We supply toy chains that reopen our prices every spring, and we want a small radio-controlled quadcopter for beginners to fly at home.
It will share the handset, USB charger and box tray of our present range.

1. Volume is 100,000 a year. Works cost is to be at most 6.50 dollars without handset and charger, with room to fall in later years.
2. Ready to fly, it must fit the tray: at most 145 x 145 mm and 35 mm high.
3. It weighs at most 48 g with its battery.
4. It runs on 3.7 V nominal. The battery must plug into our charger, which has a keyed two-pole connector at 2.0 mm pitch.
5. One charge gives 0.13 hours of flight (just under eight minutes) at a mean draw of 9.5 W.
6. At full throttle on a full charge it lifts at least 1.5 times its own weight.
7. It answers our four-channel 2.4 GHz handset at 40 m in the open.
8. If it meets a flat wall at 1 m/s, from any side, no blade may touch the wall or any part of the craft.
9. The child can tell front from back in the air, by day and in a dark room.
10. A child changes the battery without tools. A parent replaces whatever breaks at the rotors with a small screwdriver and no soldering.
11. It stands on a polished table without scratching it or sliding about.
12. It is used in rooms and still gardens up to 35 °C, often for several flights in a row.
13. It must pass EN 71-1 for ages eight and up.

# The design

**What 48 g asks of four rotors and one cell**

1. *Loads.* At the 48 g limit each rotor holds 12 g in hover and must reach 18 g at full throttle. The mean draw is 9.5 W / 3.7 V = 2.6 A, so 0.13 h takes 0.33 Ah. I choose a 380 mAh lithium polymer pouch of 38 x 20 x 8 mm, which that flight empties to about 12%. The estimated mass is 12 g of motors, 10.6 g of cell and lead, 16.3 g of body and guards, and 4 g of the rest: about 43 g.

2. *Direct drive, not gears.* Geared rotors could be larger. At 145 mm overall, 65 mm propellers fit on a 68 mm square and cut the ideal hover power by about 15%. They also need four gear pairs, four extra shafts and their bearings. The cost aim rules that out, since direct drive should reach the flight time. I take 55 mm propellers on a 65 mm square, which leaves 10 mm between discs.

3. *The four rotor axes.* All four are alike except for their sense of turning, which alternates round the square.
   - Need: 0.105 N of thrust at 4.3 m/s of induced flow is 0.45 W. A small blade wastes over half, so the shaft gives about 1 W. At 17,800 rpm that is 0.56 mN·m.
   - Motor: a coreless 7 x 16.5 mm motor is rated at 0.7 mN·m and stalls at 2.9. Full throttle takes about 1.0 mN·m, so it is for climbs only. I estimate 18 to 21 g of thrust there.
   - Bearings: the motor's own two bushes. The lower one takes the upward pull of 0.21 N on its face.
   - Structure: stall torque at the can's surface is 2.9 N·mm / 3.5 mm = 0.8 N, which the body's grip on the can must hold.

**A body that holds hot motors and costs little**

4. *Two moulded halves, not a circuit board with arms.* A board that reaches all four motors needs a blank of about 80 x 80 mm, ten times the area of the 24 x 26 mm that the electronics need, and a crash would then crack the circuit. Two ABS halves meet at 14 mm above the table, with 1.2 mm walls. Closed together, they make hollow arms that also carry the leads.

5. *Motor seats.* Each can is pressed into a collar of the upper shell, where four ribs leave 6.8 mm for the 7 mm can. It stands on four ribs in the lower frame's cup. I expect cans near 80 °C in hard flying. ABS softens only at about 95 °C, rigid PVC already near 80 °C; whether the loaded ribs creep stays open under check 12. Slots in the collar and windows in the cup let air reach the can.

6. *Cell below, board above.* The cell slides into a bay from the rear, under a roof that keeps it off the board. The bay is 20.8 x 8.8 mm at its front, so a cell swollen by a tenth still goes in. Two sprung tongues press the cell up, and the rear one catches behind a step in the pouch. The cell's middle lies 3.5 mm behind the rotor centre. This moves the balance back by 10.4 x 3.5 / 43 = 0.8 mm, and the rear rotors make up for it.

7. *The plug is the switch.* A separate switch would add a part and an opening. The charger fixes the connector, which is rated at 2 A.

**Keeping blades off walls**

8. *Arcs, not full rings.* A ring of the guard's 33.2 mm outer radius would overlap its neighbour on a 65 mm square. Each guard is therefore a 120° arc facing outward on three spokes. Any flat wall meets an arc about 5.7 mm before a blade. This leaves an opening of about 47 mm between arcs on each side, where a chair leg can reach a blade; check 13 calls for closing it.

9. *Spoke stiffness.* The spokes pass under the blades and bend up about 2.5 mm outside the tips. They are PA6, which bends a long way before it breaks, 4.1 mm deep at the root and 3 mm at the elbow. At the 48 g limit a 1 m/s bump brings ½ x 0.048 x 1² = 24 mJ. I estimate that a spoke of 3 mm at the root and 2.1 mm at the elbow would touch the blade at 17 N when dry and 8 N when damp, so it would store ½ x 17 x 2.5 = 21 mJ or only 10 mJ. Stiffness grows with the cube of the depth: (4.1 / 3)³ = 2.6 times at the root and (3 / 2.1)³ = 2.9 times at the elbow, where the bump also has a slightly longer lever. I count on 2.5 times, which lets a damp spoke store 25 mJ. The four guards gain about 0.6 g by it. The spokes stay 1.4 mm wide, so they stand no more in the blades' flow.

10. *Replaceable at the rotor.* One screw holds each guard, and the propeller is pressed on the shaft. Propellers are PP, softer than ABS, and 0.7 mm thick at the tip; whether that spares a finger isn't shown yet.

**Telling front from back**

11. Front propellers are red and rear ones black, from the same two moulds. Four 3 mm lamps in the arms glow through the white frame, red in front and blue behind.

**Wires**

12. Motor and lamp leads are soldered to lands on the board's underside, which stay open to the iron until the frame goes on. Clips in the arms hold them clear of the seam. A comb with 1.0 mm slots pinches the 1.3 mm power leads, so a tug on the plug spares the solder. The antenna is a wire of about 26 mm under the dome, a little short of a quarter wave.

**Making, at 100,000 a year**

- Upper shell: injection moulded black ABS with a polished cavity. Everything draws straight up or down.
- Lower frame: injection moulded white ABS. One slide from the rear forms the bay.
- Guards: injection moulded PA6, one mould for all four places. The parting follows the spokes.
- Propellers: injection moulded PP, one mould for each hand, shot in two colours.
- Feet: compression moulded rubber, meant to keep the craft from sliding and scratching.
- Board: two-layer FR4, 0.8 mm, placed and reflowed.
- Bought: motors, lamps, cell with protection strip and plug, socket, and sixteen 1.4 mm thread-forming screws.

**Assembly**

1. Lay the shell on its back and press in the four motors.
2. Fix the board with four screws and press the power leads into the comb.
3. Clip and solder the motor leads, then glue and solder the lamps.
4. Push the feet into the frame, close it over the motors and drive eight screws from below.
5. Turn the craft over, set each guard over its can and drive its screw.
6. Press on the propellers, slide in the cell and plug it in.

Service: a guard comes off after its propeller is pulled and one screw is removed. A motor needs the body opened, the glued lamp over its leads freed and two joints soldered.

**Check against the brief**

1. Cost: not costed. Direct drive, the small board, the plug as switch and the shared moulds serve it. Parts, moulds and labour must be priced against 6.50 dollars before release, with the connectors added under 4 and 10, and the savings for later years named.
2. Size: met, 131.4 x 131.4 x 31.7 mm over the guards, against 145 x 145 x 35 mm.
3. Mass: about 43 g by estimate; to be weighed. The changes under 4, 10 and 13 have 48 - 43 = 5 g to share.
4. Supply and plug: met in voltage (3.7 V) and pitch (2.0 mm); open in the key's shape and the polarity, for which I need the charger's drawing from the buyer; missed in current, as the connector carries 2.6 A on average and 5.3 A at full throttle, against a lasting 2 A. Its heating must be tested. The cell needs a second keyed plug for flight, rated for 6 A, and keeps this one for charging, held in flight where the rear blades can't catch it; both take room and weight, which have to be worked out.
5. Flight time: to be tested; the sum leaves about 12% of the charge.
6. Lift: to be tested; 4 x 18 / 43 = 1.7 at the low estimate, but only 4 x 18 / 48 = 1.5 if those changes use up the 5 g.
7. Radio reach: to be tested with the short antenna. The buyer must also give the handset's protocol, which the board's radio has to speak.
8. Wall at 1 m/s: to be tested. A damp spoke stores 10 x 2.5 = 25 mJ before it touches a blade, against 24 mJ at 48 g, so there is next to nothing to spare. The blades stay off the wall itself while the arc gives less than about 5.7 mm. As the 8 N is an estimate, a bump at 1 m/s with damp guards must prove them. Dry spokes give only 1 mm for 17 N and bring up to √(2 x 24 x 17) = 29 N to the guard's seat, so the bump must be repeated with dry guards.
9. Front and back: to be tested in the air; colour and lamps differ, but spinning blades blur and the lamps shine through the frame. Red marks the front by day and in the dark alike; with red lamps behind, the sign would turn round at dusk.
10. Service: met for guards, with one screw each, and for propellers, which pull off; to be tested for the cell, which stands only 1.5 mm out of its bay for a child to grip and needs a pull tab, lest its leads be tugged; missed for a motor or a bent shaft, which needs soldering. Each motor needs a plug on the board, and its lamp a snap seat instead of glue, at the cost of four connectors; the plugs' places and the seat's shape have to be worked out. The plugs must fit the 2.1 mm between board and bay roof and carry 2 A, since steering can ask one motor for more than 5.3 A / 4 = 1.3 A. A propeller's grip wears each time it is pulled, so a trial must find how many refits it bears.
11. Table: to be tested; the body stands on its rubber feet alone, but the sleeve on the battery's plug hangs to about 0.2 mm above the table and may brush it. What holds the plugs under 4 must also lift them clear.
12. Heat: to be tested with flights in a row; the ribs' grip on the hot cans may relax. After flights at 35 °C it must still hold the 0.8 N of a stall, or the collar needs a firmer hold; the cell must stay below its maker's temperature limit.
13. EN 71-1: missed at the openings between the guards, the rest to be tested. A child's fingers fit through the openings, so the arcs must run on along each side and close them. How to hold such long ends, so that a finger can't push them aside and the rotors don't shake them, has to be worked out. Over and under the arcs the blades stay within reach: what they do to a finger at full throttle must be tested, and the leaflet warns to keep hands, hair and eyes away.

One more risk is the shell's gloss. The ribs behind its 1.2 mm skin are 1.0 to 1.2 mm thick, so sink marks may show. If the first shots have them, the ribs must be thinned to about 0.7 mm at the skin.

**Hot plug, soldered motors, open sides**

The changes under 4, 10 and 13 are not yet in the model that follows. All hold up its release: 4 and 13 because a child could be hurt, 10 because the brief is missed.

design.py (build123d, millimetres) builds the pieces and their assembly, and ends with product, the parts list, where each made piece names the folder of its shop programs. Its other words: bodies: what moves as one, the first standing still; joins: how the copies of a body hold; joints: a tree, each at 0 in the pose drawn; followers: pushed along until they touch; cables: drawn only; order: each copy with the way it comes from, and how far; show: about six seconds of the product at work; limbs: a latch, tab or flap that bends as part of its piece; yearly: how many are made in a year; spec: the ratings, loads, sizes and flows of such a product; aside: pushed off its place meanwhile; drives: what moves each axis; balances: it walks, flies, swims or balances.

FILE: design.py
"""A toy quadcopter: two moulded body halves, four guarded direct-drive rotors, one board and one cell."""
import math
from bisect import bisect
from functools import cache

from build123d import *


# ---- Layout: +y is forward; "u" runs from the middle out along an arm, "v" across it
MOTOR_PITCH = 65
ARM = MOTOR_PITCH / math.sqrt(2)
FRONT_RIGHT, FRONT_LEFT, REAR_LEFT, REAR_RIGHT = HEADINGS = (45, 135, 225, 315)
BLADE_ANGLE = {FRONT_RIGHT: 129, FRONT_LEFT: 40, REAR_LEFT: 135, REAR_RIGHT: 45}
SEAM = 14  # where shell and frame meet
WALL = 1.2
DRAFT = 1  # on ribs, bosses and bores
SHELL_RIB, SHELL_DRAFT = 1, 0.5
PLAY, CRUSH = 0.2, 0.2  # on a diameter, each twice the mouldings' tolerance: the room in a seat, and what its ribs give

# ---- Skins of shell and frame. Both stand on one outline, OVERRUN beyond the seam, and are trimmed there
OVERRUN = 0.5
WAIST, TIP, FAN = 12.8, 55.4, 38  # the sections fan out from the waist and lie square to the arm from u = FAN
RIM = ((WAIST, WAIST), (17.3, 9), (22, 6.6), (27, 5.1), (33, 4.3), (37, 4.7), (40.5, 6.1), (45, 7), (50, 5.6), (53.5, 3), (54.9, 1.3), (TIP, 0))
SHELL_SKIN = (
    ((0, 11.3), (6, 10.7), (12, 8.7), (18, 6.2), (24, 4.9), (31, 4.5), (38, 4.4), (46, 4.1), (52, 3.9), (54.5, 2.7), (TIP, 0)),  # u, height
    ((0, 2.2), (28, 2.5), (37, 3.2), (46, 6), (TIP, 3)),  # u, fullness: 2 is an ellipse
    ((0, 0.06), (TIP, 0.06)),  # u, lean of the flanks
)
FRAME_SKIN = (
    ((0, 8), (12, 7.7), (24, 6.5), (32, 6), (35.5, 6.6), (37.6, 8.6), (39.3, 11), (41, 13.6), (43.3, 16.6), (46, 18), (48.3, 16.6), (50.3, 13.2), (52.7, 8), (54.7, 3), (TIP, 0)),
    ((0, 3), (30, 3), (38, 2.6), (46, 2), (TIP, 2)),
    ((0, 0.06), (30, 0.08), (38, 0.3), (46, 0.6), (TIP, 0.3)),
)

# ---- Motor: coreless 716, 7 x 16.5 with a 1 mm shaft
MOTOR_D, MOTOR_L, MOTOR_Z = 7, 16.5, 7.8
MOTOR_TOP = MOTOR_Z + MOTOR_L
SHAFT_D, SHAFT_OUT = 1, 5
END_CAP_H = 1.4
CAN_WALL = 0.3
STEM_D, STEM_BORE, STEM_Z = 2.4, 2, 4.6  # the tube that carries magnet and bushes
MAGNET_D, MAGNET_L = 5.2, 9.6
BUSH_L, BUSH_PLAY = 1.5, 0.04
COIL_D, COIL_BORE, COIL_Z, COIL_L = 6.1, 5.5, 3.4, 11.8
COMMUTATOR_D = 1.8

# ---- Screws: thread-forming, 1.4 mm
SCREW_D, PILOT_D, CLEAR_D, HEAD_D, HEAD_H = 1.4, 1.1, 1.6, 2.7, 1.15
GUARD_SCREW_L, BODY_SCREW_L, BOARD_SCREW_L = 6, 5, 4
PILOT_EXTRA = 0.5
RECESS_D = 3
BOSS_D, BOSS_Z, SOCKET_D, TUBE_D = 3.1, 12, 3.35, 5.3  # the shell's bosses stand in sockets of the frame
SCREW_SEAT = BOSS_Z - WALL
WAIST_SCREWS, WAIST_PILOT_L = (13.9, 6), 6.9
TIP_SCREW = 6.35  # beyond each motor

# ---- Upper shell
COLLAR_D, COLLAR_BORE, COLLAR_Z, COLLAR_TOP = 9.4, MOTOR_D + 0.1, 15.7, 20.7
COLLAR_RIBS, COLLAR_RIB_D = 4, 1.2  # one inside each finger of the collar
COLLAR_SLOTS, COLLAR_SLOT_W, COLLAR_SLOT_Z = (50, 126, -126, -50), 2.9, 17.8
GUARD_SCREW, POST_D, POST_Z = 6.7, 4, COLLAR_Z  # inboard of each motor
POST_BLEND, COLLAR_BLEND, COLLAR_BLEND_Z = 1.2, 2, 18.7
SPIGOT_D, SPIGOT_H = 2.7, 0.8  # on each post: it clocks the guard, which the can centres
GUIDE_X, GUIDE_W = 13, 3.6  # a rib at each side leads the frame's rim in
MOUTH_W, LINTEL_Z = 21.5, 15.2
NOTCH_W, NOTCH_Z = 7.4, 17.9  # for the power leads
COMB_Y, COMB_Z, COMB_W, COMB_SLOT = -14.3, 15.2, 6.6, 1  # it pinches the power leads, so that a pull spares their solder
LAMP_U, LAMP_Z, LAMP_D = 29, 14.2, 3  # the lamps glow through the white frame and out of the cups' windows
LAMP_L, LAMP_LEG, LAMP_PITCH, LAMP_FLANGE = 5.2, 2, 2.54, 1  # a T-1 LED
CRADLE_T = 1.1  # of lamp cradle and lead clip
CRADLE_U = LAMP_U + LAMP_FLANGE + CRADLE_T / 2 + 0.05
CLIP_U, CLIP_Z, CLIP_SLOT = 23, 15, 1.1  # clip and cradle pinch the motor's leads under the arm's crest, clear of the seam

# ---- Lower frame
CUP_Z = 1.5
WINDOW_Z, WINDOW_TOP = 7, 12.7
WINDOWS = ((44, 0, 3.7, 2.3), (90, -1, 3.3, 4.8), (90, -6.1, 1.2, 2.4))  # each side of a cup: direction, offset along the arm, inner end, width
SEAT_RIBS, SEAT_R, RIB_T = (64, 128, -128, -64), 2.7, 1.1  # the motor stands on them

# ---- Cell and its bay, a tunnel that widens toward its mouth. Two sprung tongues of the floor press the cell against the roof
CELL_W, CELL_H, CELL_L, CELL_REAR = 20, 8, 38, -22.5  # pouch 802035 with its protection strip
CELL_FRONT = CELL_REAR + CELL_L
TAPE_L, TAPE_T = 7, 0.1
STRIP_L, STRIP_STEP = 4.5, 1.2  # the pouch is thinner where the strip lies
BAY_W, BAY_H, BAY_DRAFT = CELL_W + 0.8, CELL_H + 0.8, 0.5  # at the front: room for an 802035 that is 0.5 over in width and has swollen by a tenth
BAY_OUTER, BAY_REAR, BELLY_Z = 23.4, -21, 3.55
ROOF_Z, ROOF_TOP, ROOF_FRONT, ROOF_REAR = 13.7, 15, 16.3, -16.1  # the roof keeps the cell off the board and all leads
RAMP_L, RAMP_H, RAMP_TOP = 2.3, 1.35, 15.8  # the roof's lead-in, 30 degrees
GATE_PAD_X, GATE_PAD_D = 5.8, 2.4  # under bare board, between the gyro and the motors' switches
TONGUE_W, TONGUE_GAP, TONGUE_ROOTS, PAD_L = 6, 1.2, (-3, 1), 2
PRELOAD, DETENT_H = 0.3, 0.8  # the tongues are drawn free; the rear one catches behind the pouch's step
CELL_PLACE = Pos(0, CELL_FRONT, ROOF_Z) * Rot(X=-BAY_DRAFT) * Pos(0, -CELL_L, -CELL_H / 2)

# ---- Board
BOARD_W, BOARD_L, BOARD_T, BOARD_R, BOARD_Z = 24, 26, 0.8, 2, 17.1
BOARD_SCREWS = (8.4, 7.2)
PAD_ROW = 11.6
MOTOR_PADS, LAMP_PADS = (7.9, 9.7), (6.1, 4.5)  # x of plus and minus, mirrored into each corner: lands on the open underside
POWER_PAD = 1.4
ANTENNA_PAD = (1.5, PAD_ROW)

# ---- Guard
CAP_TOP, CAP_EDGE, CAP_HOLE, CAP_BORE = MOTOR_TOP + 1, 0.6, 3, MOTOR_D + PLAY
LUG_W, LUG_END, LUG_TOP, LUG_SEAT = 4.4, 8.8, 24.7, 23.3
SPOKES, SPOKE_W, SPOKE_H = (-41, 0, 41), 1.4, 3
SPOKE_ROOT_H = 4.1
SPOKE_LINE = ((4, 22.9), (30.4, 23.1), (32.4, 29.9))
ROOT_L, ROOT_BLEND, ELBOW_R, FLARE_L = 2.6, 1, 4.9, 2.9
ARC_R, ARC_T, ARC_Z, ARC_HALF = 32.5, 1.4, 30.1, 60
ARC_H, ARC_END_H, HOOK_L = 3.2, 1.7, 2.4

# ---- Propeller, 55 mm
HUB_D, HUB_Z, HUB_H, HUB_EDGE = 4, 25.8, 4.7, 1
HUB_BORE, HUB_BORE_L = SHAFT_D + 0.1, MOTOR_TOP + SHAFT_OUT - HUB_Z
HUB_RIBS, HUB_RIB_D = 3, 0.5
BLADE_Z, CAMBER = 2.5, 0.04
BLADE = ((0.8, 3, 1.2, 2.1), (3, 4.5, 1.7, 1.1), (4.4, 5.1, 1.8, 0.95), (6, 5.8, 1.9, 0.9), (9.5, 7, 2, 0.9), (13, 7.7, 2, 0.85), (16.5, 8, 1.8, 0.8), (20, 7.8, 1.6, 0.8),
         (23, 7.2, 1.4, 0.75), (25.5, 6.4, 1.1, 0.75), (26.9, 5.6, 0.9, 0.7), (27.5, 4.6, 0.7, 0.7))  # radius, chord, rise, thickness; no thinner than 0.7

# ---- Foot
FOOT_D, FOOT_EDGE = 6.8, 0.8
FOOT_STEM, BARB_D, BARB_H = 3, 3.8, 1.4

# ---- Power connector: two poles at 2.0 mm, Molex 51005 and 51006
POLE_PITCH = 2
POLES = (1, -1)  # the sides of plus and minus, the same in socket and plug
HOUSING = (4.6, 3.2)
SOCKET_L, SHROUD_L, SHROUD = 13, 6, (6, 4.6)
PLUG_AT, PLUG_L, LATCH_PITCH, BARB = 8, 11.7, 1.6, 0.3
SLEEVE_AT, SLEEVE_T, SLEEVE_TAIL, CONNECTOR_L = 15, 0.2, (3.6, 2.1), 26.4
CONNECTOR = Pos(-5.5, -34, 12.8) * Rot(Z=-21) * Rot(Y=25) * Rot(X=38)

# ---- Leads and their ways; each pair is plus, minus
POWER_WIRE, MOTOR_WIRE, LAMP_WIRE = 1.3, 0.6, 0.5
SOCKET_LEADS = (
    ((0.6, -18.3, 17), (-3.2, -22.3, 19), (-6.4, -25.6, 19.7), (-8, -29.2, 18.5), (-7.7, -31.6, 16)),
    ((-2, -18.6, 16.4), (-5, -22.7, 16.5), (-8.2, -27.3, 16.4), (-8.7, -31.4, 14.7), (-7.8, -33.4, 13.4)),
)
CELL_LEADS = (
    ((20, -42.6, 2.1), (24.6, -40.3, 5.6), (23.7, -36.5, 8.7), (20.6, -33.5, 10), (15, -25.9, 10.3), (7.5, CELL_REAR, 9.1)),
    ((18.9, -43.9, 1.6), (23.8, -42.7, 7.6), (23.1, -40.5, 10.7), (19.1, -32.5, 12.3), (15.4, -25.7, 11.6), (8, CELL_REAR, 11.1)),
)
MOTOR_LEAD_STARTS = (((16.4, 2.9, 16.75), (19.5, 1.3, 16.7)), ((17, 1.6, 16.75), (19.7, 0.1, 16.7)))  # u, v, z
MOTOR_LEAD_WAY = ((CLIP_U, 0.3, 16.6), (LAMP_U, 0.3, 16.4), (32.5, 0.3, 16.3), (36, 0.4, 15.2), (39.3, 0.5, 10.8))  # through clip and cradle
MOTOR_LEAD_END = ((-5, 0.6, 7), (-3.2, 0.6, 5.2), (-1.4, 0.6, 5.2), (0.4, 0.7, MOTOR_Z))  # from the motor's axis
LAMP_LEAD_STARTS = (((14.9, 4.2, 16.7), (18.2, 2, 16.1), (20.6, 0.1, 15.8)), ((13.9, 5.4, 16.7), (17.6, 3.6, 16.4), (20.6, 1, 15.9)))
LAMP_LEAD_WAY = (CLIP_U, 0.28, 15.6)
ANTENNA = ((1.3, 9.8, 20.8), (0.5, 2, 22.4), (0, -8, 21.6), (0, -12, 20))  # near a quarter wave at 2.4 GHz

ON_FLOOR = (Align.CENTER, Align.CENTER, Align.MIN)


def arm(heading, u=0, z=0):
    """A place on one arm, with x pointing outward."""
    return Rot(Z=heading) * Pos(u, 0, z)


def arms(u=0, z=0):
    return [arm(heading, u, z) for heading in HEADINGS]


def corners(x, y, z):
    return [Pos(sx * x, sy * y, z) for sy in (1, -1) for sx in (1, -1)]


def ribbed_bore(bore, shaft, ribs, rib_d):
    """A bore with round ribs along it, which the shaft crushes."""
    with BuildSketch() as outline:
        Circle(bore / 2)
        with PolarLocations((shaft - CRUSH + rib_d) / 2, ribs):
            Circle(rib_d / 2, mode=Mode.SUBTRACT)
    return outline.sketch


def body_screws(z):
    return corners(*WAIST_SCREWS, z) + arms(ARM + TIP_SCREW, z)


@cache
def curve(points, start=(1, 0), end=(1, 0)):
    """A spline through the points, as close steps."""
    line = Edge.make_spline([Vector(p) for p in points], [Vector(start), Vector(end)])
    return [tuple(line @ (k / 600))[:2] for k in range(601)]


def value(line, x):
    k = min(max(bisect(line, (x,)), 1), len(line) - 1)
    (x0, y0), (x1, y1) = line[k - 1], line[k]
    return y0 + (y1 - y0) * min((x - x0) / (x1 - x0), 1)


@cache
def panel(shape):
    """An eighth of a skin: lofted through sections from an arm's crest down to the rim, tangent to its mirror images."""
    rim, crest = curve(RIM, (1, -1), (0, -1)), curve(shape[0], end=(0, -1))
    sections = []
    for i in range(44):
        foot = crest[round(600 * (1 - (1 - i / 44) ** 1.4))][0]
        edge = foot + WAIST * max(1 - foot / FAN, 0) ** 2
        half, fullness, lean = value(rim, edge), value(curve(shape[1]), foot), value(curve(shape[2]), foot)
        points = []
        for t in (math.sin(j * math.pi / 28) for j in range(15)):
            u, v = foot + (edge - foot) * t, half * t
            rise = (math.sqrt(max(1 - (u * t / edge) ** fullness, 0) + lean**2) - lean) / (math.hypot(1, lean) - lean)
            points.append((u, v, value(crest, (u**4 + v**4) ** 0.25) * rise))
        sections.append(points)
    return Face.make_surface_from_array_of_points(sections + [[(TIP, 0, 0)] * 15], tol=0.01, min_deg=3)


def inset_panel(face, inset):
    """The panel that lies so far inside, closed by a rounder nose."""
    base = -inset / 2
    sections = [[face.position_at(i / 60, j / 16) - face.normal_at(i / 60, j / 16) * inset for j in range(17)] for i in range(60)]
    sections = [[(p.X, p.Y * (j > 0), p.Z if j < 16 else base) for j, p in enumerate(s)] for s in sections if s[-1].X < TIP - inset - 1.6]
    sections[0] = [((u + v) / 2 * (v != 0),) * 2 + (z,) for u, v, z in sections[0]]
    nose = [[(u + (TIP - inset - 0.3 - u) * f, v * math.sqrt(1 - f) * (1 - f / 4), base + (z - base) * math.sqrt(1 - f)) for u, v, z in sections[-1]] for f in (0.35, 0.65, 0.85, 0.96, 1)]
    return Face.make_surface_from_array_of_points(sections + nose, tol=0.01, min_deg=3)


@cache
def skin(shape, inset=0):
    """The solid inside the shell's or the frame's skin, or inside a surface that lies inset from it."""
    face = inset_panel(panel(shape), inset) if inset else panel(shape)
    faces = [side.rotate(Axis.Z, heading) for heading in HEADINGS for side in (face, face.mirror(Plane.XZ))]
    base = Face(Wire([f.edges().filter_by(lambda e: e.length > 1).sort_by(Axis.Z)[0] for f in faces]))
    solid = Solid(Shell(faces + [base])).fix()
    return solid.moved(Pos(Z=SEAM - OVERRUN) if shape is SHELL_SKIN else Pos(Z=SEAM + OVERRUN) * Rot(X=180))


def drafted(d, height, draft=DRAFT):
    """Radii at the two ends of a boss or pin that grows from d, and its height."""
    return d / 2, d / 2 + height * math.tan(math.radians(draft)), height


def shell_fittings():
    """Bosses, lamp cradles, lead clips, guide ribs and the power leads' comb inside the shell."""
    mid_wall = skin(SHELL_SKIN, WALL / 2)
    with BuildPart() as fittings:
        for u, z in ((CLIP_U, CLIP_Z), (CRADLE_U, SEAM)):
            with BuildSketch(Plane.XY.offset(z)):
                with Locations(*arms(u)):
                    Rectangle(CRADLE_T, 14)
                    Rectangle(2 * CRADLE_T, CLIP_SLOT, mode=Mode.SUBTRACT)
            extrude(amount=4.5, taper=-SHELL_DRAFT)
        with Locations(*[place * Rot(X=45) for place in arms(CLIP_U, CLIP_Z)]):  # lead-in
            Box(2 * CRADLE_T, CLIP_SLOT + 0.1, CLIP_SLOT + 0.1, mode=Mode.SUBTRACT)
        with Locations(*arms(CRADLE_U, LAMP_Z)):  # seats of the 3 mm lamps
            Cylinder((LAMP_D + PLAY) / 2, 2 * CRADLE_T, rotation=(0, 90, 0), mode=Mode.SUBTRACT)
            Box(2 * CRADLE_T, LAMP_D + PLAY, 1, align=(Align.CENTER, Align.CENTER, Align.MAX), mode=Mode.SUBTRACT)
        with Locations(*corners(*BOARD_SCREWS, BOARD_Z + BOARD_T)):
            Cone(*drafted(BOSS_D, 8, SHELL_DRAFT), align=ON_FLOOR)
        with Locations(*body_screws(SEAM)):
            Cone(*drafted(BOSS_D + 0.1, 10, SHELL_DRAFT), align=ON_FLOOR)
        with BuildSketch(Plane.XY.offset(SEAM)):
            with Locations(*arms(ARM + TIP_SCREW + 0.4)):  # each tip's boss is joined to the nose, where no steel fits between them
                Rectangle(3, 10, align=(Align.MIN, Align.CENTER))
            with GridLocations(2 * GUIDE_X + 6, 0, 2, 1):
                Rectangle(6, SHELL_RIB + 0.05)
        extrude(amount=9, taper=-SHELL_DRAFT)
        with BuildSketch(Plane.XY.offset(COMB_Z)):
            with Locations((0, COMB_Y)):
                Rectangle(COMB_W, SHELL_RIB)
        extrude(amount=6, taper=-SHELL_DRAFT)
        with BuildSketch(Plane.XZ.offset(-COMB_Y)):
            with Locations((POWER_PAD, COMB_Z), (-POWER_PAD, COMB_Z)):
                SlotOverall(2 * (BOARD_Z + 0.1 - COMB_Z), COMB_SLOT, rotation=90)
                RegularPolygon(COMB_SLOT / 2 + 0.3, 4)
        extrude(amount=SHELL_RIB, both=True, mode=Mode.SUBTRACT)
        add(mid_wall, mode=Mode.INTERSECT)
    return fittings.part


def shell_openings():
    """The mouth of the cell's bay and the notch for the power leads, both open downward."""
    with BuildPart() as openings:
        with BuildSketch(Plane.XZ.offset(12)):
            with Locations((0, SEAM - 2)):
                for width, top in ((MOUTH_W, LINTEL_Z), (NOTCH_W, NOTCH_Z)):
                    RectangleRounded(width, 2 * (top - SEAM + 2), 0.6)
        extrude(amount=10)
    return openings.part


def guard_posts():
    """The posts for the guards' screws; each runs into its motor's collar."""
    with BuildPart() as posts:
        with BuildSketch(Plane.XY.offset(POST_Z)):
            with Locations(*arms(ARM - GUARD_SCREW + 2.5)):
                SlotCenterToCenter(5, POST_D)
        extrude(amount=COLLAR_TOP - POST_Z, taper=DRAFT)
    return posts.part


def collar_blend():
    """The hollow curve in which a collar runs out into its pod."""
    inner = COLLAR_D / 2 - 0.5
    with BuildPart() as blend:
        with BuildSketch(Plane.XZ):
            with BuildLine():
                flare = JernArc((COLLAR_D / 2 + 0.03, COLLAR_BLEND_Z), (0.1, -1), COLLAR_BLEND, 40)
                foot = flare @ 1 + (0.5, -0.8)
                Polyline(flare @ 1, foot, (inner, foot.Y), (inner, COLLAR_BLEND_Z), flare @ 0)
            make_face()
        revolve(axis=Axis.Z)
    return blend.part


def make_upper_shell():
    outside, room = skin(SHELL_SKIN), skin(SHELL_SKIN, WALL)
    posts, blend, fittings, openings = guard_posts(), collar_blend(), shell_fittings(), shell_openings()
    seat = ribbed_bore(COLLAR_BORE, MOTOR_D, COLLAR_RIBS, COLLAR_RIB_D)
    with BuildPart() as shell:
        add(outside)
        split(bisect_by=Plane.XY.offset(SEAM), keep=Keep.TOP)
        add(posts)
        fillet(shell.edges(Select.NEW).filter_by(GeomType.BSPLINE), POST_BLEND)
        with Locations(*[place * Rot(Z=20) for place in arms(ARM)]):
            add(blend)
        add(room, mode=Mode.SUBTRACT)
        add(posts)
        add(openings, mode=Mode.SUBTRACT)
        add(fittings)
        with Locations(*body_screws(BOSS_Z)):  # spigots
            Cone(*drafted(BOSS_D, SEAM - BOSS_Z), align=ON_FLOOR)
        chamfer(shell.edges().filter_by_position(Axis.Z, BOSS_Z - 0.01, BOSS_Z + 0.01), 0.3)
        with Locations(*[place * Rot(Z=20) for place in arms(ARM, COLLAR_Z)]):  # motor collars
            Cone(COLLAR_D / 2 + 0.1, COLLAR_D / 2, COLLAR_TOP - COLLAR_Z, align=ON_FLOOR)
        with Locations(*arms(ARM - GUARD_SCREW, COLLAR_TOP)):
            Cone(SPIGOT_D / 2, SPIGOT_D / 2 - 0.03, SPIGOT_H, align=ON_FLOOR)
        chamfer(shell.edges(Select.LAST).filter_by_position(Axis.Z, COLLAR_TOP + SPIGOT_H - 0.01, COLLAR_TOP + SPIGOT_H + 0.01), 0.2)
        with BuildSketch(Plane.XZ):  # the guide ribs' ends
            Polygon((GUIDE_X, SEAM), (GUIDE_X + 0.1, BOSS_Z), (GUIDE_X + GUIDE_W - 0.8, BOSS_Z), (GUIDE_X + GUIDE_W, SEAM), align=None)
            mirror(about=Plane.YZ)
        extrude(amount=SHELL_RIB / 2, both=True)
        with BuildSketch(Plane.XY.offset(COLLAR_Z)):  # seats of the 7 mm cans, with a lead-in
            with Locations(*arms(ARM)):
                add(seat)
        extrude(amount=COLLAR_TOP - COLLAR_Z, mode=Mode.SUBTRACT)
        with Locations(*arms(ARM, COLLAR_Z)):
            Cone(COLLAR_BORE / 2 + 0.25, (MOTOR_D - CRUSH) / 2 - 0.02, COLLAR_SLOT_Z - COLLAR_Z - 0.2, align=ON_FLOOR, mode=Mode.SUBTRACT)
        with Locations(*[place * Rot(Z=a) * Pos(X=MOTOR_D / 2 + 0.8) for place in arms(ARM, COLLAR_SLOT_Z) for a in COLLAR_SLOTS]):
            Box(2.6, COLLAR_SLOT_W, 4, align=ON_FLOOR, mode=Mode.SUBTRACT)
        for mouths, depth in (  # pilot holes
            (arms(ARM + TIP_SCREW, BOSS_Z), BODY_SCREW_L - WALL),
            (corners(*WAIST_SCREWS, BOSS_Z), WAIST_PILOT_L - PILOT_EXTRA),
            (corners(*BOARD_SCREWS, BOARD_Z + BOARD_T), BOARD_SCREW_L - BOARD_T),
            ([place * Rot(X=180) for place in arms(ARM - GUARD_SCREW, COLLAR_TOP + SPIGOT_H)], GUARD_SCREW_L - LUG_SEAT + COLLAR_TOP + SPIGOT_H),
        ):
            with Locations(*mouths):
                Cone(PILOT_D / 2 + 0.03, PILOT_D / 2 + 0.03 - depth / 70, depth + PILOT_EXTRA, align=ON_FLOOR, mode=Mode.SUBTRACT)
                Cone(SCREW_D / 2, PILOT_D / 2, 0.2, align=ON_FLOOR, mode=Mode.SUBTRACT)
    return shell.part


def bay_box(inset, rear):
    """The outside of the cell's bay, or a box that lies so far inside it."""
    with BuildPart() as box:
        with BuildSketch(Plane.XY.offset(BELLY_Z + inset)):
            with Locations((0, rear)):
                Rectangle(BAY_OUTER - 2 * inset, CELL_FRONT + WALL - inset - rear, align=(Align.CENTER, Align.MIN))
        extrude(amount=SEAM + 1 - BELLY_Z - inset, taper=-DRAFT)
        fillet(box.edges().filter_by(lambda e: e.center().Z < SEAM and e.center().Y > rear + 0.1), 1.5 * WALL - inset)
    return box.part


def widening(y):
    """How far the bay's roof, floor and sides have drawn back at y."""
    return (CELL_FRONT - y) * math.tan(math.radians(BAY_DRAFT))


def tunnel(rear):
    """The room inside the bay, from its front wall back to rear; the roof flares at its end."""
    with BuildPart() as room:
        for y, flare in ((CELL_FRONT, 0), (ROOF_REAR + RAMP_L, 0), (ROOF_REAR, RAMP_H), (rear, RAMP_H)):
            with BuildSketch(Plane.XZ.offset(-y)):
                with Locations((0, ROOF_Z - BAY_H / 2 + flare / 2)):
                    RectangleRounded(BAY_W + 2 * widening(y), BAY_H + 2 * widening(y) + flare, WALL / 2)
        loft(ruled=True)
    return room.part


def bay_gap():
    """The open strip along the middle of roof and floor, in which the tongues move."""
    with BuildPart() as gap:
        with BuildSketch(Plane.XY.offset(BELLY_Z - 0.5)):
            with Locations((0, BAY_REAR - 1)):
                Rectangle(TONGUE_W + 2 * TONGUE_GAP, CELL_FRONT + 1 - BAY_REAR, align=(Align.CENTER, Align.MIN))
        extrude(amount=RAMP_TOP + 1 - BELLY_Z, taper=-DRAFT)
    return gap.part


def tongue_lines():
    """Upper and lower edge of the rear and of the front tongue, as y and z from root to tip."""
    pad = lambda y: (y, ROOF_Z - CELL_H + widening(y) + PRELOAD)
    rear, front = ((y, ROOF_Z - BAY_H - widening(y)) for y in TONGUE_ROOTS)
    step, z = pad(CELL_REAR + STRIP_L - 0.1)
    detent = [(step, z), (step - DETENT_H, z + DETENT_H), (step - DETENT_H - 0.3, z + DETENT_H), (BAY_REAR, z - 0.1)]  # 45 degrees coming out, 25 going in
    tip = CELL_FRONT - TONGUE_GAP
    return [([root, knee, *end], [(root[0], BELLY_Z), (knee[0], knee[1] - WALL), (end[-1][0], knee[1] - WALL)])
            for root, knee, end in ((rear, pad(step + PAD_L), detent), (front, pad(tip - PAD_L), [pad(tip)]))]


@cache
def windows():
    """The cups' cooling windows as two drafted cuts: the inner one runs up from the sill, the outer one down from the lintel."""
    sill = section(skin(FRAME_SKIN), Plane.XY.offset(WINDOW_Z + 0.3), mode=Mode.PRIVATE)
    cups = extrude(sill.faces(), SEAM, dir=(0, 0, 1), mode=Mode.PRIVATE).moved(Pos(Z=-1))
    cuts = []
    for start, end, narrower, mode in ((WINDOW_Z, SEAM + 0.3, 0.35, Mode.INTERSECT), (WINDOW_TOP, WINDOW_Z, 0.1, Mode.SUBTRACT)):
        with BuildPart() as cut:
            with BuildSketch(Plane.XY.offset(start)):
                for angle, offset, inner, width in WINDOWS:
                    with Locations(*[place * Pos(X=offset) * Rot(Z=side * angle) * Pos(X=inner) for place in arms(ARM) for side in (1, -1)]):
                        Rectangle(6, width - narrower, align=(Align.MIN, Align.CENTER))
            extrude(amount=end - start, taper=-DRAFT)
            add(cups, mode=mode)
        cuts.append(cut.part)
    return cuts


def frame_fittings():
    """The bay's walls, the screw tubes and the ribs that the motors stand on."""
    mid_wall = skin(FRAME_SKIN, WALL / 2)
    with BuildPart() as fittings:
        with Locations(*[place * Rot(X=180) for place in body_screws(SEAM - 0.2)]):
            Cone(*drafted(TUBE_D, SEAM - CUP_Z - WALL), align=ON_FLOOR)
        with BuildSketch(Plane.XY.offset(MOTOR_Z)):
            with Locations(*[place * Rot(Z=a) * Pos(X=SEAT_R) for place in arms(ARM) for a in SEAT_RIBS]):
                Rectangle(3.5, RIB_T, align=(Align.MIN, Align.CENTER))
        extrude(amount=CUP_Z + WALL / 2 - MOTOR_Z, taper=-DRAFT)
        with BuildSketch(Plane.XY.offset(SEAM)):
            with Locations((0, BAY_REAR)):
                Rectangle(BAY_OUTER, CELL_FRONT + WALL - BAY_REAR, align=(Align.CENTER, Align.MIN))
        extrude(amount=BELLY_Z + WALL - SEAM, taper=-DRAFT)
        with Locations(*arms(ARM, MOTOR_Z)):  # room round the cans
            Cone(*drafted(MOTOR_D + 2 * PLAY, SEAM - MOTOR_Z), align=ON_FLOOR, mode=Mode.SUBTRACT)
        add(mid_wall, mode=Mode.INTERSECT)
    return fittings.part


def make_lower_frame():
    outside, fittings = skin(FRAME_SKIN), frame_fittings()
    room = skin(FRAME_SKIN, WALL).split(Plane.XY.offset(CUP_Z + WALL), Keep.TOP)
    inner_cuts, outer_cuts = windows()
    box, pocket = bay_box(0, BAY_REAR), tunnel(BAY_REAR - 3)
    gap = bay_gap() - Pos(0, sum(TONGUE_ROOTS) / 2, BELLY_Z) * Box(BAY_W, TONGUE_ROOTS[1] - TONGUE_ROOTS[0], 3 * WALL)  # the floor runs across between the tongues' roots
    with BuildPart() as frame:
        add(outside)
        add(box)
        split(bisect_by=Plane.XY.offset(SEAM), keep=Keep.BOTTOM)
        split(bisect_by=Plane.XY.offset(CUP_Z), keep=Keep.TOP)
        add(room, mode=Mode.SUBTRACT)
        add(inner_cuts, mode=Mode.SUBTRACT)
        add(outer_cuts, mode=Mode.SUBTRACT)
        add(fittings)
        with BuildSketch(Plane.YZ):  # the roof, turned up at its rear end
            Polygon((ROOF_REAR, SEAM), (ROOF_FRONT, SEAM), (ROOF_FRONT, ROOF_TOP), (ROOF_REAR + RAMP_L + 0.3, ROOF_TOP), (ROOF_REAR + RAMP_L / 2, RAMP_TOP), (ROOF_REAR, RAMP_TOP), align=None)
        extrude(amount=BAY_OUTER / 2 - 0.05, both=True)
        with Locations(*[(side * GATE_PAD_X, 0, ROOF_TOP) for side in (1, -1)]):  # pads under the gates
            Cone(GATE_PAD_D / 2 + 0.1, GATE_PAD_D / 2, RAMP_TOP - ROOF_TOP, align=ON_FLOOR)
        add(pocket, mode=Mode.SUBTRACT)
        add(gap, mode=Mode.SUBTRACT)
        for upper, lower in tongue_lines():
            with BuildSketch(Plane.YZ):
                Polygon(*upper, *lower[::-1], align=None)
            extrude(amount=TONGUE_W / 2, both=True)
        with Locations(*body_screws(0)):  # recess, clearance hole and socket of each screw
            Cone(RECESS_D / 2 + 0.19, RECESS_D / 2, SCREW_SEAT, align=ON_FLOOR, mode=Mode.SUBTRACT)
            Cylinder(CLEAR_D / 2, SEAM, align=ON_FLOOR, mode=Mode.SUBTRACT)
        with Locations(*body_screws(BOSS_Z)):
            Cone(*drafted(SOCKET_D, SEAM - BOSS_Z), align=ON_FLOOR, mode=Mode.SUBTRACT)
        with Locations(*arms(ARM)):  # holes for the feet
            Cylinder(FOOT_STEM / 2, CUP_Z + WALL + 0.1, align=ON_FLOOR, mode=Mode.SUBTRACT)
    return frame.part


def spoke_path():
    with BuildLine(Plane.XZ) as path:
        FilletPolyline(*SPOKE_LINE, radius=ELBOW_R)
    return path.wire()


def spoke():
    """One spoke along x: it tapers as it runs out, bends up at the elbow and flares into the arc."""
    path = spoke_path()
    across = lambda t: Plane(path @ t, x_dir=(0, 1, 0), z_dir=path % t)
    root, elbow, neck = ROOT_L / path.length, path.order_edges()[0].length / path.length, 1 - FLARE_L / path.length
    with BuildPart() as part:
        for f in (0, 0.33, 0.67, 1):
            with BuildSketch(across(root * f)):
                RectangleRounded(SPOKE_W + ROOT_BLEND * (1 - f) ** 2, SPOKE_ROOT_H, 0.45 + 0.5 * (1 - f) ** 2)
        loft()
        for t, depth in ((root, SPOKE_ROOT_H), (elbow, SPOKE_H)):
            with BuildSketch(across(t)):
                RectangleRounded(SPOKE_W, depth, 0.45)
        loft()
        with BuildSketch(across(elbow)):
            RectangleRounded(SPOKE_W, SPOKE_H, 0.45)
        sweep(path=path.trim(elbow, neck))
        for f in (0, 0.25, 0.5, 0.75, 1):
            with BuildSketch(across(neck + (1 - neck) * f)):
                RectangleRounded(SPOKE_W + 4 * f**3, SPOKE_H - 2 * f**1.5, 0.45)
        loft()
    return part.part


def guard_arc():
    """A band that is tallest in its middle, with an end hooked inward at each side."""
    half = ARC_R * math.sin(math.radians(ARC_HALF)) + ARC_T
    with BuildPart() as band:
        with BuildSketch(Plane.XY.offset(ARC_Z)):
            SlotArc(Edge.make_circle(ARC_R, start_angle=-ARC_HALF, end_angle=ARC_HALF), ARC_T)
            with PolarLocations(ARC_R - (HOOK_L - ARC_T) / 2, 2, -ARC_HALF, 2 * ARC_HALF, endpoint=True):
                SlotOverall(HOOK_L + 0.1, ARC_T + 0.3)
        extrude(amount=ARC_H, both=True)
        with BuildSketch(Plane.YZ):
            with BuildLine():
                for side in (1, -1):
                    ThreePointArc((-half, ARC_Z + side * ARC_END_H / 2), (0, ARC_Z + side * ARC_H / 2), (half, ARC_Z + side * ARC_END_H / 2))
                    Line((side * half, ARC_Z - ARC_END_H / 2), (side * half, ARC_Z + ARC_END_H / 2))
            make_face()
        extrude(amount=ARC_R + ARC_T, mode=Mode.INTERSECT)
        fillet(band.edges().filter_by(lambda e: abs(e.center().Z - ARC_Z) > 0.5), 0.45)
    return band.part


def make_guard():
    one_spoke, band = spoke(), guard_arc()
    with BuildPart() as guard:
        with Locations(Pos(Z=COLLAR_TOP) * Rot(Z=100)):
            Cylinder(COLLAR_D / 2, CAP_TOP - COLLAR_TOP, align=ON_FLOOR)
        fillet(guard.edges().sort_by(Axis.Z)[-1], CAP_EDGE)
        with BuildSketch(Plane.XY.offset(COLLAR_TOP)):
            RectangleRounded(LUG_END, LUG_W, 0.6, align=(Align.MAX, Align.CENTER))
        extrude(amount=LUG_TOP - COLLAR_TOP)
        with PolarLocations(0, len(SPOKES), SPOKES[0], SPOKES[-1] - SPOKES[0], endpoint=True):
            add(one_spoke)
        add(band)
        with Locations((0, 0, COLLAR_TOP)):  # over the 7 mm can, with a lead-in
            Cone(CAP_BORE / 2 + 0.04, CAP_BORE / 2, MOTOR_TOP + PLAY - COLLAR_TOP, align=ON_FLOOR, mode=Mode.SUBTRACT)
            Cone(CAP_BORE / 2 + 0.3, CAP_BORE / 2, 0.3, align=ON_FLOOR, mode=Mode.SUBTRACT)
        with Locations((0, 0, CAP_TOP)):
            Hole(CAP_HOLE / 2, CAP_TOP - MOTOR_TOP)
        with Locations((-GUARD_SCREW, 0, LUG_TOP)):
            CounterBoreHole(CLEAR_D / 2, RECESS_D / 2 - 0.05, LUG_TOP - LUG_SEAT, LUG_TOP - COLLAR_TOP)
        with Locations((-GUARD_SCREW, 0, COLLAR_TOP)):  # over the post's spigot
            Cone((SPIGOT_D + PLAY) / 2, (SPIGOT_D + PLAY) / 2 - 0.03, SPIGOT_H + PLAY, align=ON_FLOOR, mode=Mode.SUBTRACT)
    return guard.part


def camber_line(station, t, hand):
    """The point of a blade's section at t, from -1 at the trailing edge to 1 at the leading edge."""
    radius, chord, rise, _ = station
    return Vector(radius, hand * t * chord / 2, BLADE_Z + t * rise / 2 + CAMBER * chord * (1 - t * t))


def propeller(hand):
    """hand 1 turns anticlockwise, seen from above; -1 is its mirror image."""
    turns = [k * math.pi / 8 for k in range(16)]
    sections = [Face(Wire([Edge.make_spline([camber_line(s, math.cos(a), hand) + (0, 0, s[3] / 2 * math.sin(a) * (1 + math.cos(a) ** 2 / 2)) for a in turns], periodic=True, parameters=list(range(17)))])) for s in BLADE]
    blade = Solid.make_loft([section.outer_wire() for section in sections])
    bore = ribbed_bore(HUB_BORE, SHAFT_D, HUB_RIBS, HUB_RIB_D)
    with BuildPart() as part:
        with BuildSketch(Plane.YZ) as hub:
            Rectangle(HUB_D / 2, HUB_H, align=Align.MIN)
            fillet(hub.vertices().group_by(Axis.X)[-1].sort_by(Axis.Y)[-1], HUB_EDGE)
        revolve(axis=Axis.Z)
        with PolarLocations(0, 2):
            add(blade)
        extrude(bore, HUB_BORE_L, mode=Mode.SUBTRACT)  # pressed on the 1 mm shaft until that bottoms
        Cone(HUB_BORE / 2 + 0.25, (SHAFT_D - CRUSH) / 2 - 0.02, 0.45, align=ON_FLOOR, mode=Mode.SUBTRACT)
    return part.part


def make_propeller_ccw():
    return propeller(1)


def make_propeller_cw():
    return propeller(-1)


def make_foot():
    neck = CUP_Z + WALL
    with BuildPart() as foot:
        with BuildSketch(Plane.XZ) as profile:
            Polygon((0, 0), (FOOT_D / 2, 0), (FOOT_D / 2, CUP_Z), (FOOT_STEM / 2, CUP_Z), (FOOT_STEM / 2, neck), (BARB_D / 2, neck), (BARB_D / 2, neck + 0.3), (FOOT_STEM / 2 - 0.3, neck + BARB_H), (0, neck + BARB_H), align=None)
            fillet(profile.vertices().group_by(Axis.Y)[0].sort_by(Axis.X)[-1], FOOT_EDGE)
        revolve(axis=Axis.Z)
    return foot.part


def ring(outer, bore, z0, z1):
    with BuildPart() as part:
        with BuildSketch(Plane.XY.offset(z0)):
            Circle(outer / 2)
            Circle(bore / 2, mode=Mode.SUBTRACT)
        extrude(amount=z1 - z0)
    return part.part


def make_motor_can():
    stem = ring(STEM_D, STEM_BORE, STEM_Z, MOTOR_L)
    with BuildPart() as can:
        with Locations((0, 0, END_CAP_H)):
            Cylinder(MOTOR_D / 2, MOTOR_L - END_CAP_H, align=ON_FLOOR)
            fillet(can.edges().sort_by(Axis.Z)[-1], 0.4)
            Cylinder(MOTOR_D / 2 - CAN_WALL, MOTOR_L - END_CAP_H - CAN_WALL, align=ON_FLOOR, mode=Mode.SUBTRACT)
        Cylinder(STEM_BORE / 2, MOTOR_L, align=ON_FLOOR, mode=Mode.SUBTRACT)
        add(stem)
    return can.part


def make_motor_end_cap():
    with BuildPart() as cap:
        Cylinder(MOTOR_D / 2, END_CAP_H, align=ON_FLOOR)
        Cylinder(MOTOR_D / 2 - CAN_WALL, END_CAP_H + 1, align=ON_FLOOR)
        with Locations((0, 0, END_CAP_H + 1)):  # room for the commutator
            CounterBoreHole((SHAFT_D + BUSH_PLAY) / 2, 2.5, 1.2, 1.85)
        with Locations(*[(0, side * (COMMUTATOR_D / 2 + 0.12), END_CAP_H - 0.2) for side in (1, -1)]):  # brushes
            Box(5, 0.2, 1, align=ON_FLOOR)
    return cap.part


def make_motor_magnet():
    return ring(MAGNET_D, STEM_D, 0, MAGNET_L)


def make_motor_bush():
    return ring(STEM_BORE, SHAFT_D + BUSH_PLAY, 0, BUSH_L)


def make_motor_rotor():
    winding = ring(COIL_D, COIL_BORE, COIL_Z, COIL_Z + COIL_L)
    with BuildPart() as rotor:
        with Locations((0, 0, 0.6)):
            Cylinder(SHAFT_D / 2, MOTOR_L + SHAFT_OUT - 0.6, align=ON_FLOOR)
        chamfer(rotor.edges().sort_by(Axis.Z)[-1], 0.15)
        with Locations((0, 0, END_CAP_H)):
            Cylinder(COMMUTATOR_D / 2, COIL_Z - END_CAP_H, align=ON_FLOOR)
        with Locations((0, 0, COIL_Z)):
            Cylinder(COIL_BORE / 2, 0.8, align=ON_FLOOR)
            Cylinder(STEM_BORE / 2 - 0.1, STEM_Z - COIL_Z - 0.05, align=ON_FLOOR)
        add(winding)
    return rotor.part


def make_board():
    with BuildPart() as board:
        with BuildSketch():
            RectangleRounded(BOARD_W, BOARD_L, BOARD_R)
            with Locations(*corners(*BOARD_SCREWS, 0)):
                Circle(CLEAR_D / 2, mode=Mode.SUBTRACT)
        extrude(amount=BOARD_T)
    return board.part


def make_lamp():
    """A 3 mm LED with its leads clipped; the flange stands on z = 0."""
    with BuildPart() as lamp:
        Cylinder(LAMP_D / 2, LAMP_L, align=ON_FLOOR)
        fillet(lamp.edges().sort_by(Axis.Z)[-1], LAMP_D / 2 - 0.1)
        Cylinder(LAMP_D / 2 + 0.4, LAMP_FLANGE, align=ON_FLOOR)
        with GridLocations(0, LAMP_PITCH, 1, 2):
            Box(0.5, 0.5, LAMP_LEG, align=(Align.CENTER, Align.CENTER, Align.MAX))
    return lamp.part


def make_cell():
    """Along y from its rear end, where the protection strip lies under the tape."""
    with BuildPart() as cell:
        with BuildSketch(Plane.XZ.offset(-TAPE_L - 0.8)):
            RectangleRounded(CELL_W, CELL_H, 1.6)
        extrude(amount=TAPE_L + 0.8 - CELL_L)
        with BuildSketch(Plane.XZ):
            RectangleRounded(CELL_W - 2 * TAPE_T, CELL_H - 2 * TAPE_T, 1.6 - TAPE_T)
        extrude(amount=-TAPE_L - 0.8)
        fillet(cell.edges().group_by(Axis.Y)[0] + cell.edges().group_by(Axis.Y)[-1], 0.8)
        with Locations((0, 0, -CELL_H / 2)):
            Box(CELL_W, STRIP_L, STRIP_STEP, align=(Align.CENTER, Align.MIN, Align.MIN), mode=Mode.SUBTRACT)
    return cell.part


def make_cell_tape():
    with BuildPart() as tape:
        with BuildSketch(Plane.XZ.offset(-0.8)):
            RectangleRounded(CELL_W, CELL_H, 1.6)
            RectangleRounded(CELL_W - 2 * TAPE_T, CELL_H - 2 * TAPE_T, 1.6 - TAPE_T, mode=Mode.SUBTRACT)
            split(bisect_by=Plane.XZ.offset(CELL_H / 2 - 1.6), keep=Keep.BOTTOM)
        extrude(amount=-TAPE_L)
    return tape.part


def make_socket():
    with BuildPart() as socket:
        with BuildSketch(Plane.YZ):
            RectangleRounded(*HOUSING, 0.3)
        extrude(amount=SOCKET_L - SHROUD_L)
        with BuildSketch(Plane.YZ.offset(SOCKET_L - SHROUD_L)):
            RectangleRounded(*SHROUD, 0.5)
        extrude(amount=SHROUD_L)
        with BuildSketch(Plane.YZ.offset(PLUG_AT)):
            RectangleRounded(*HOUSING, 0.3)
            with Locations((0, -HOUSING[1] / 2)):  # key
                Rectangle(1, 0.8)
        extrude(amount=SOCKET_L - PLUG_AT, mode=Mode.SUBTRACT)
        with Locations(*[(PLUG_AT + 0.2, side * LATCH_PITCH / 2, SHROUD[1] / 2) for side in (1, -1)]):  # latch windows
            Box(3.4, 0.8, SHROUD[1] - HOUSING[1], mode=Mode.SUBTRACT)
    return socket.part


def make_plug():
    with BuildPart() as plug:
        with BuildSketch(Plane.YZ.offset(PLUG_AT)):
            RectangleRounded(*HOUSING, 0.3)
        extrude(amount=PLUG_L)
        with Locations(((PLUG_AT + SOCKET_L) / 2, 0, -HOUSING[1] / 2)):  # key
            Box(SOCKET_L - PLUG_AT, 0.9, 0.7)
        with BuildSketch(Plane.XZ):  # two barbs, ramped both ways, catch in the socket's windows
            with Locations((PLUG_AT + 1.1, HOUSING[1] / 2)):
                Polygon((-0.9, 0), (0.8, 0), (0.4, BARB), (0, BARB), align=None)
        extrude(amount=LATCH_PITCH / 2 + 0.3, both=True)
        with Locations((PLUG_AT + 1.1, 0, HOUSING[1] / 2)):
            Box(2, LATCH_PITCH - 0.6, BARB, align=ON_FLOOR, mode=Mode.SUBTRACT)
    return plug.part


def make_sleeve():
    """Heat-shrink tube over the plug's rear and its two leads."""
    shoulder = PLUG_AT + PLUG_L
    with BuildPart() as sleeve:
        for grow, mode in ((SLEEVE_T, Mode.ADD), (0, Mode.SUBTRACT)):
            tail = [size - 2 * (SLEEVE_T - grow) for size in SLEEVE_TAIL]
            body = [size + 2 * grow for size in HOUSING]
            for x, size, corner in ((SLEEVE_AT, body, 0.3), (shoulder + grow, body, 0.3), (shoulder + 1.5, tail, 0.7), (CONNECTOR_L, tail, 0.7)):
                with BuildSketch(Plane.YZ.offset(x)):
                    RectangleRounded(*size, corner + grow)
            loft(ruled=True, mode=mode)
    return sleeve.part


def make_screw(length):
    """Thread-forming pan-head screw with a cross recess."""
    with BuildPart() as screw:
        with BuildSketch(Plane.XZ) as profile:
            Polygon((0, -length), (0.15, -length), (SCREW_D / 2, 1.1 - length), (SCREW_D / 2, 0), (HEAD_D / 2, 0), (HEAD_D / 2, HEAD_H), (0, HEAD_H), align=None)
            fillet(profile.vertices().group_by(Axis.Y)[-1].sort_by(Axis.X)[-1], 0.55)
        revolve(axis=Axis.Z)
        with BuildSketch(Plane.XY.offset(HEAD_H)):
            Rectangle(1.5, 0.35)
            Rectangle(0.35, 1.5)
        extrude(amount=-0.6, mode=Mode.SUBTRACT)
    return screw.part

if __name__ == "__main__":
    cw, ccw, guard, foot, lamp = make_propeller_cw(), make_propeller_ccw(), make_guard(), make_foot(), make_lamp()
    can, end_cap, magnet, bush, rotor = make_motor_can(), make_motor_end_cap(), make_motor_magnet(), make_motor_bush(), make_motor_rotor()
    guard_screw, body_screw, board_screw = make_screw(GUARD_SCREW_L), make_screw(BODY_SCREW_L), make_screw(BOARD_SCREW_L)
    hub = {heading: arm(heading, ARM, HUB_Z) * Rot(Z=BLADE_ANGLE[heading] - heading) for heading in HEADINGS}
    lamps = [place * Rot(Y=90) for place in arms(LAMP_U, LAMP_Z)]
    assembly = Compound(children=[
        Location() * make_upper_shell(),  # Upper shell-1
        Location() * make_lower_frame(),  # Lower frame-1
        *[place * guard for place in arms(ARM)],  # Guard
        hub[FRONT_RIGHT] * ccw,  # Red propeller CCW-1
        hub[FRONT_LEFT] * cw,  # Red propeller CW-1
        hub[REAR_LEFT] * ccw,  # Black propeller CCW-1
        hub[REAR_RIGHT] * cw,  # Black propeller CW-1
        *[place * foot for place in arms(ARM)],  # Foot
        *[place * can for place in arms(ARM, MOTOR_Z)],  # Motor can
        *[place * end_cap for place in arms(ARM, MOTOR_Z)],  # Motor end cap
        *[place * magnet for place in arms(ARM, MOTOR_Z + STEM_Z)],  # Motor magnet
        *[place * bush for z in (MOTOR_Z + STEM_Z, MOTOR_TOP - BUSH_L) for place in arms(ARM, z)],  # Motor bush
        *[place * rotor for place in arms(ARM, MOTOR_Z)],  # Motor rotor
        Pos(Z=BOARD_Z) * make_board(),  # Control board-1
        *[place * lamp for place in lamps[:2]],  # Front lamp
        *[place * lamp for place in lamps[2:]],  # Rear lamp
        CELL_PLACE * make_cell(),  # Cell-1
        CELL_PLACE * make_cell_tape(),  # Cell tape-1
        CONNECTOR * make_socket(),  # Power socket-1
        CONNECTOR * make_plug(),  # Cell plug-1
        CONNECTOR * make_sleeve(),  # Plug sleeve-1
        *[place * guard_screw for place in arms(ARM - GUARD_SCREW, LUG_SEAT)],  # Guard screw
        *[place * Rot(X=180) * body_screw for place in body_screws(SCREW_SEAT)],  # Body screw
        *[place * Rot(X=180) * board_screw for place in corners(*BOARD_SCREWS, BOARD_Z)],  # Board screw
    ])


def cable(d, colour, points, start, end):
    """A lead through the points; it leaves the first along start and reaches the last along end."""
    points = [Vector(p) for p in points]
    ways = [(b - a).normalized() * (c - b).length + (c - b).normalized() * (b - a).length for a, b, c in zip(points, points[1:], points[2:])]
    return {"d": d, "finish": f"{colour} plastic", "through": [["body", list(p), list(Vector(w).normalized())] for p, w in zip(points, [start, *ways, end])]}


def arm_leads(heading, motor_colours):
    """The two motor leads and the two lamp leads of one arm. They lie flat on their lands under the board and pass over the bay's roof into the arm's clip."""
    sx, sy = (math.copysign(1, f(math.radians(heading))) for f in (math.cos, math.sin))
    on_arm = lambda u, v, z: (sx * (u - v) / math.sqrt(2), sy * (u + v) / math.sqrt(2), z)
    leads = []
    for x, side, start, colour in zip(MOTOR_PADS, (1, -1), MOTOR_LEAD_STARTS, motor_colours):
        run = [*start, *((u, side * v, z) for u, v, z in MOTOR_LEAD_WAY), *((ARM + u, side * v, z) for u, v, z in MOTOR_LEAD_END)]
        leads.append(cable(MOTOR_WIRE, colour, [(sx * x, sy * PAD_ROW, BOARD_Z - MOTOR_WIRE / 2), *(on_arm(*p) for p in run)], (sx, 1.5 * sy, 0), UP))
    for x, side, start, colour in zip(LAMP_PADS, (-1, 1), LAMP_LEAD_STARTS, ("red", "black")):
        run = [*start, *((u, side * v, z) for u, v, z in (LAMP_LEAD_WAY, (LAMP_U - LAMP_LEG, LAMP_PITCH / 2, LAMP_Z)))]
        leads.append(cable(LAMP_WIRE, colour, [(sx * x, sy * PAD_ROW, BOARD_Z - LAMP_WIRE / 2), *(on_arm(*p) for p in run)], (sx, 1.5 * sy, 0), (sx, sy, 0)))
    return leads


def pole(along, across):
    return (CONNECTOR * Pos(along, across, 0)).position


def copies(piece, numbers=range(1, 5)):
    return [f"{piece}-{n}" for n in numbers]


MATING = pole(1, 0) - pole(0, 0)
UNDER_BOARD, PAIR = BOARD_Z - POWER_WIRE / 2, POWER_WIRE / 2 + 0.02
RED_BLACK = ("#d8382a", "black")
ROTORS = {"front right": "Red propeller CCW-1", "front left": "Red propeller CW-1", "rear left": "Black propeller CCW-1", "rear right": "Black propeller CW-1"}
SENSE = (1, -1, 1, -1)
TONGUES = ("rear tongue", "front tongue")
UP, DOWN = [0, 0, 1], [0, 0, -1]
MOTOR = "coreless DC motor 716, 3.7 V 5 W, 45000 rpm unloaded, 1 mm shaft"
CELL = "lithium polymer cell 802035, 3.7 V 380 mAh 25C, with 8 A protection strip"
PLUG = "Molex 51005 two-pole plug, 2.0 mm, with its heat-shrink sleeve"
product = {
    "name": "Toy quadcopter",
    "yearly": 100000,
    "pieces": {
        "Upper shell": {"folder": "upper_shell", "material": "ABS", "finish": "#0c0c0e plastic"},
        "Lower frame": {"folder": "lower_frame", "material": "ABS", "finish": "white plastic"},
        "Guard": {"folder": "guard", "material": "PA6", "finish": "#151517 plastic"},
        "Red propeller CCW": {"folder": "propeller_ccw", "material": "PP", "finish": "#d8382a plastic"},
        "Red propeller CW": {"folder": "propeller_cw", "material": "PP", "finish": "#d8382a plastic"},
        "Black propeller CCW": {"folder": "propeller_ccw", "material": "PP", "finish": "#232327 plastic"},
        "Black propeller CW": {"folder": "propeller_cw", "material": "PP", "finish": "#232327 plastic"},
        "Foot": {"folder": "foot", "material": "rubber", "finish": "black rubber"},
        "Control board": {"folder": "control_board", "material": "FR4", "finish": "red plastic"},
        "Motor can": {"bought": MOTOR, "material": "steel", "finish": "nickel", "grams": 1.1},
        "Motor end cap": {"bought": MOTOR, "material": "PA6", "finish": "#efe8d2 plastic", "grams": 0.1},
        "Motor magnet": {"bought": MOTOR, "material": "neodymium", "finish": "nickel", "grams": 1.2},
        "Motor bush": {"bought": MOTOR, "material": "sintered bronze", "finish": "brass", "grams": 0.025},
        "Motor rotor": {"bought": MOTOR, "material": "copper", "finish": "copper", "grams": 0.55},  # a copper winding on a steel shaft
        "Front lamp": {"bought": "LED 3 mm red, 2 V 20 mA", "material": "epoxy", "finish": "#e02020 plastic", "grams": 0.1},
        "Rear lamp": {"bought": "LED 3 mm blue, 3 V 20 mA", "material": "epoxy", "finish": "#3060ff plastic", "grams": 0.1},
        "Cell": {"bought": CELL, "material": "aluminium", "finish": "#d9dadc plastic", "grams": 10.3},  # a pouch of laminated foil
        "Cell tape": {"bought": CELL, "material": "PET", "finish": "#c79a12 plastic", "grams": 0.05},
        "Power socket": {"bought": "Molex 51006 two-pole socket, 2.0 mm", "material": "PA6", "finish": "white plastic", "grams": 0.3},
        "Cell plug": {"bought": PLUG, "material": "PA6", "finish": "white plastic", "grams": 0.25},
        "Plug sleeve": {"bought": PLUG, "material": "HDPE", "finish": "black plastic", "grams": 0.05},
        "Guard screw": {"bought": f"TAPPING {SCREW_D}x{GUARD_SCREW_L}", "finish": "nickel"},
        "Body screw": {"bought": f"TAPPING {SCREW_D}x{BODY_SCREW_L}", "finish": "nickel"},
        "Board screw": {"bought": f"TAPPING {SCREW_D}x{BOARD_SCREW_L}", "finish": "nickel"},
    },
    "bodies": {"body": ["Upper shell-1", "Lower frame-1"], **{f"{name} rotor": [f"Motor rotor-{n}", propeller] for n, (name, propeller) in enumerate(ROTORS.items(), 1)}},
    "joins": [
        *[[f"Motor rotor-{n}", propeller, "press"] for n, propeller in enumerate(ROTORS.values(), 1)],
        *[[can, "Upper shell-1", "press"] for can in copies("Motor can")],
        *[[foot, "Lower frame-1", "snap"] for foot in copies("Foot")],
        *[[lamp, "Upper shell-1", "glue"] for lamp in copies("Front lamp", (1, 2)) + copies("Rear lamp", (1, 2))],
        ["Cell-1", "Lower frame-1", "clamp"],  # between the sprung tongues and the roof
        ["Cell-1", "Lower frame-1", "snap"],  # the rear tongue's detent, which lets go at 3 to 6 N
        ["Cell tape-1", "Cell-1", "glue"],
        ["Cell plug-1", "Power socket-1", "snap"],
    ],
    "limbs": [  # the bay's tongues bend down as the cell goes in
        {"name": name, "of": "Lower frame-1", "box": [[-(TONGUE_W + TONGUE_GAP) / 2, min(root, tip), BELLY_Z - 0.5], [(TONGUE_W + TONGUE_GAP) / 2, max(root, tip), ROOF_Z - CELL_H / 2]],
         "at": [0, root, BELLY_Z + WALL / 2], "axis": [math.copysign(1, root - tip), 0, 0], "range": [0, 5]}
        for name, root, tip in zip(TONGUES, TONGUE_ROOTS, (BAY_REAR - 0.5, CELL_FRONT - TONGUE_GAP / 2))
    ],
    "followers": [{"joint": name, "between": [name, "Cell-1"], "toward": -1} for name in TONGUES],
    "joints": [{"name": name, "type": "hinge", "on": "body", "moves": f"{name} rotor", "at": list(place.position), "axis": UP} for name, place in zip(ROTORS, arms(ARM, MOTOR_TOP))],
    # Direct drive, 0.8 mN m/A and 1 ohm. Hover at 43 g: 17,800 rpm, 0.56 mN m, 0.7 A. Full throttle: 24,000 rpm, 1 mN m, 1.3 A, 18 to 21 g of thrust. Stall: 3.7 A
    "drives": [{"joint": name, "by": [f"Motor can-{n}", f"Motor rotor-{n}"], "rated": 0.0007, "peak": 0.0029, "speed": 24000 * 6, "brake": False} for n, name in enumerate(ROTORS, 1)],
    "balances": True,
    # VBAT: the cell, 3.7 V, through plug and socket to J1: 1.9 A in hover, where the pulses are 0.64 wide, and 5.3 A at full throttle. Pulling the plug stops all drives.
    # Current: the motors return through shunts R14 and R15, which U1 reads. It holds their sum to 5.5 A, under the 8 A of the cell's strip,
    # and stops all four within 0.2 s when they draw a quarter more (0.3 A at least) than their 48 kHz pulses call for, as they do with one rotor blocked.
    # +3V0: regulator U4 on VBAT, 30 mA, for controller U1, gyro and accelerometer U2 and radio U3, whose wire antenna is on J6.
    # Motors: VBAT, switched by Q1 to Q4 with flyback diodes D1 to D4, on J2 to J5; red and blue leads clockwise, white and black anticlockwise.
    # Lamps: D5 to D8, from VBAT through R9 to R12, switched by Q5.
    "cables": [
        *[cable(POWER_WIRE, colour, [*((side * POWER_PAD, y, UNDER_BOARD) for y in (-PAD_ROW, COMB_Y + SHELL_RIB / 2, COMB_Y - SHELL_RIB / 2)), *way, pole(0, side * POLE_PITCH / 2)], (0, -1, 0), MATING) for side, colour, way in zip(POLES, RED_BLACK, SOCKET_LEADS)],
        *[cable(POWER_WIRE, colour, [pole(PLUG_AT + PLUG_L, side * PAIR), pole(CONNECTOR_L, side * PAIR), *way], MATING, (-0.75, 0.65, 0)) for side, colour, way in zip(POLES, RED_BLACK, CELL_LEADS)],
        *[lead for heading, sense in zip(HEADINGS, SENSE) for lead in arm_leads(heading, ("white", "black") if sense > 0 else ("red", "blue"))],
        cable(LAMP_WIRE, "white", [(*ANTENNA_PAD, BOARD_Z + BOARD_T), *ANTENNA], UP, (0, -1, -0.5)),
    ],
    "order": [
        {"put": ["Upper shell-1"]},
        *[{"put": [f"Motor {part}-{n}" for part in ("can", "end cap", "magnet", "bush", "rotor")] + [f"Motor bush-{n + 4}"], "from": DOWN, "travel": 25} for n in range(1, 5)],
        {"put": ["Control board-1"], "from": DOWN, "travel": 20},  # with its antenna and power leads
        {"put": copies("Board screw"), "from": DOWN, "travel": 20},  # then the motors' leads are pressed into the clips and soldered to the lands, which lie open
        {"put": copies("Front lamp", (1, 2)) + copies("Rear lamp", (1, 2)), "from": DOWN, "travel": 15},  # they shut the motors' leads in, and are soldered likewise
        {"put": ["Power socket-1"], "from": DOWN, "travel": 20},  # it hangs on the board's leads
        {"group": "frame", "steps": [{"put": ["Lower frame-1"]}, {"put": copies("Foot"), "from": DOWN, "travel": 8}]},
        {"put": ["@frame"], "from": DOWN, "travel": 20},
        {"put": copies("Body screw", range(1, 9)), "from": DOWN, "travel": 20},
        {"put": copies("Guard"), "from": UP, "travel": 15},  # over can and spigot
        {"put": copies("Guard screw"), "from": UP, "travel": 15},
        {"put": list(ROTORS.values()), "from": UP, "travel": 10},
        {"put": ["Cell-1", "Cell tape-1"], "from": [0, -1, 0], "travel": 45, "aside": {"Power socket-1": [0, 0, 10]}},  # the socket is lifted out of its way
        {"put": ["Cell plug-1", "Plug sleeve-1"], "from": list(MATING), "travel": 8},  # it hangs on the cell's leads
    ],
    "show": [
        {"light": True, "seconds": 0.6},
        {"move": {name: 360 * sense for name, sense in zip(ROTORS, SENSE)}, "seconds": 1.4},
        {"move": {name: 3960 * sense for name, sense in zip(ROTORS, SENSE)}, "seconds": 3, "steady": True},
        {"move": {name: 4320 * sense for name, sense in zip(ROTORS, SENSE)}, "seconds": 1.2},
    ],
    "spec": {"size": [131, 131, 32], "grams": 48, "volts": 3.7, "watts": 9.5, "run_hours": 0.13},
}
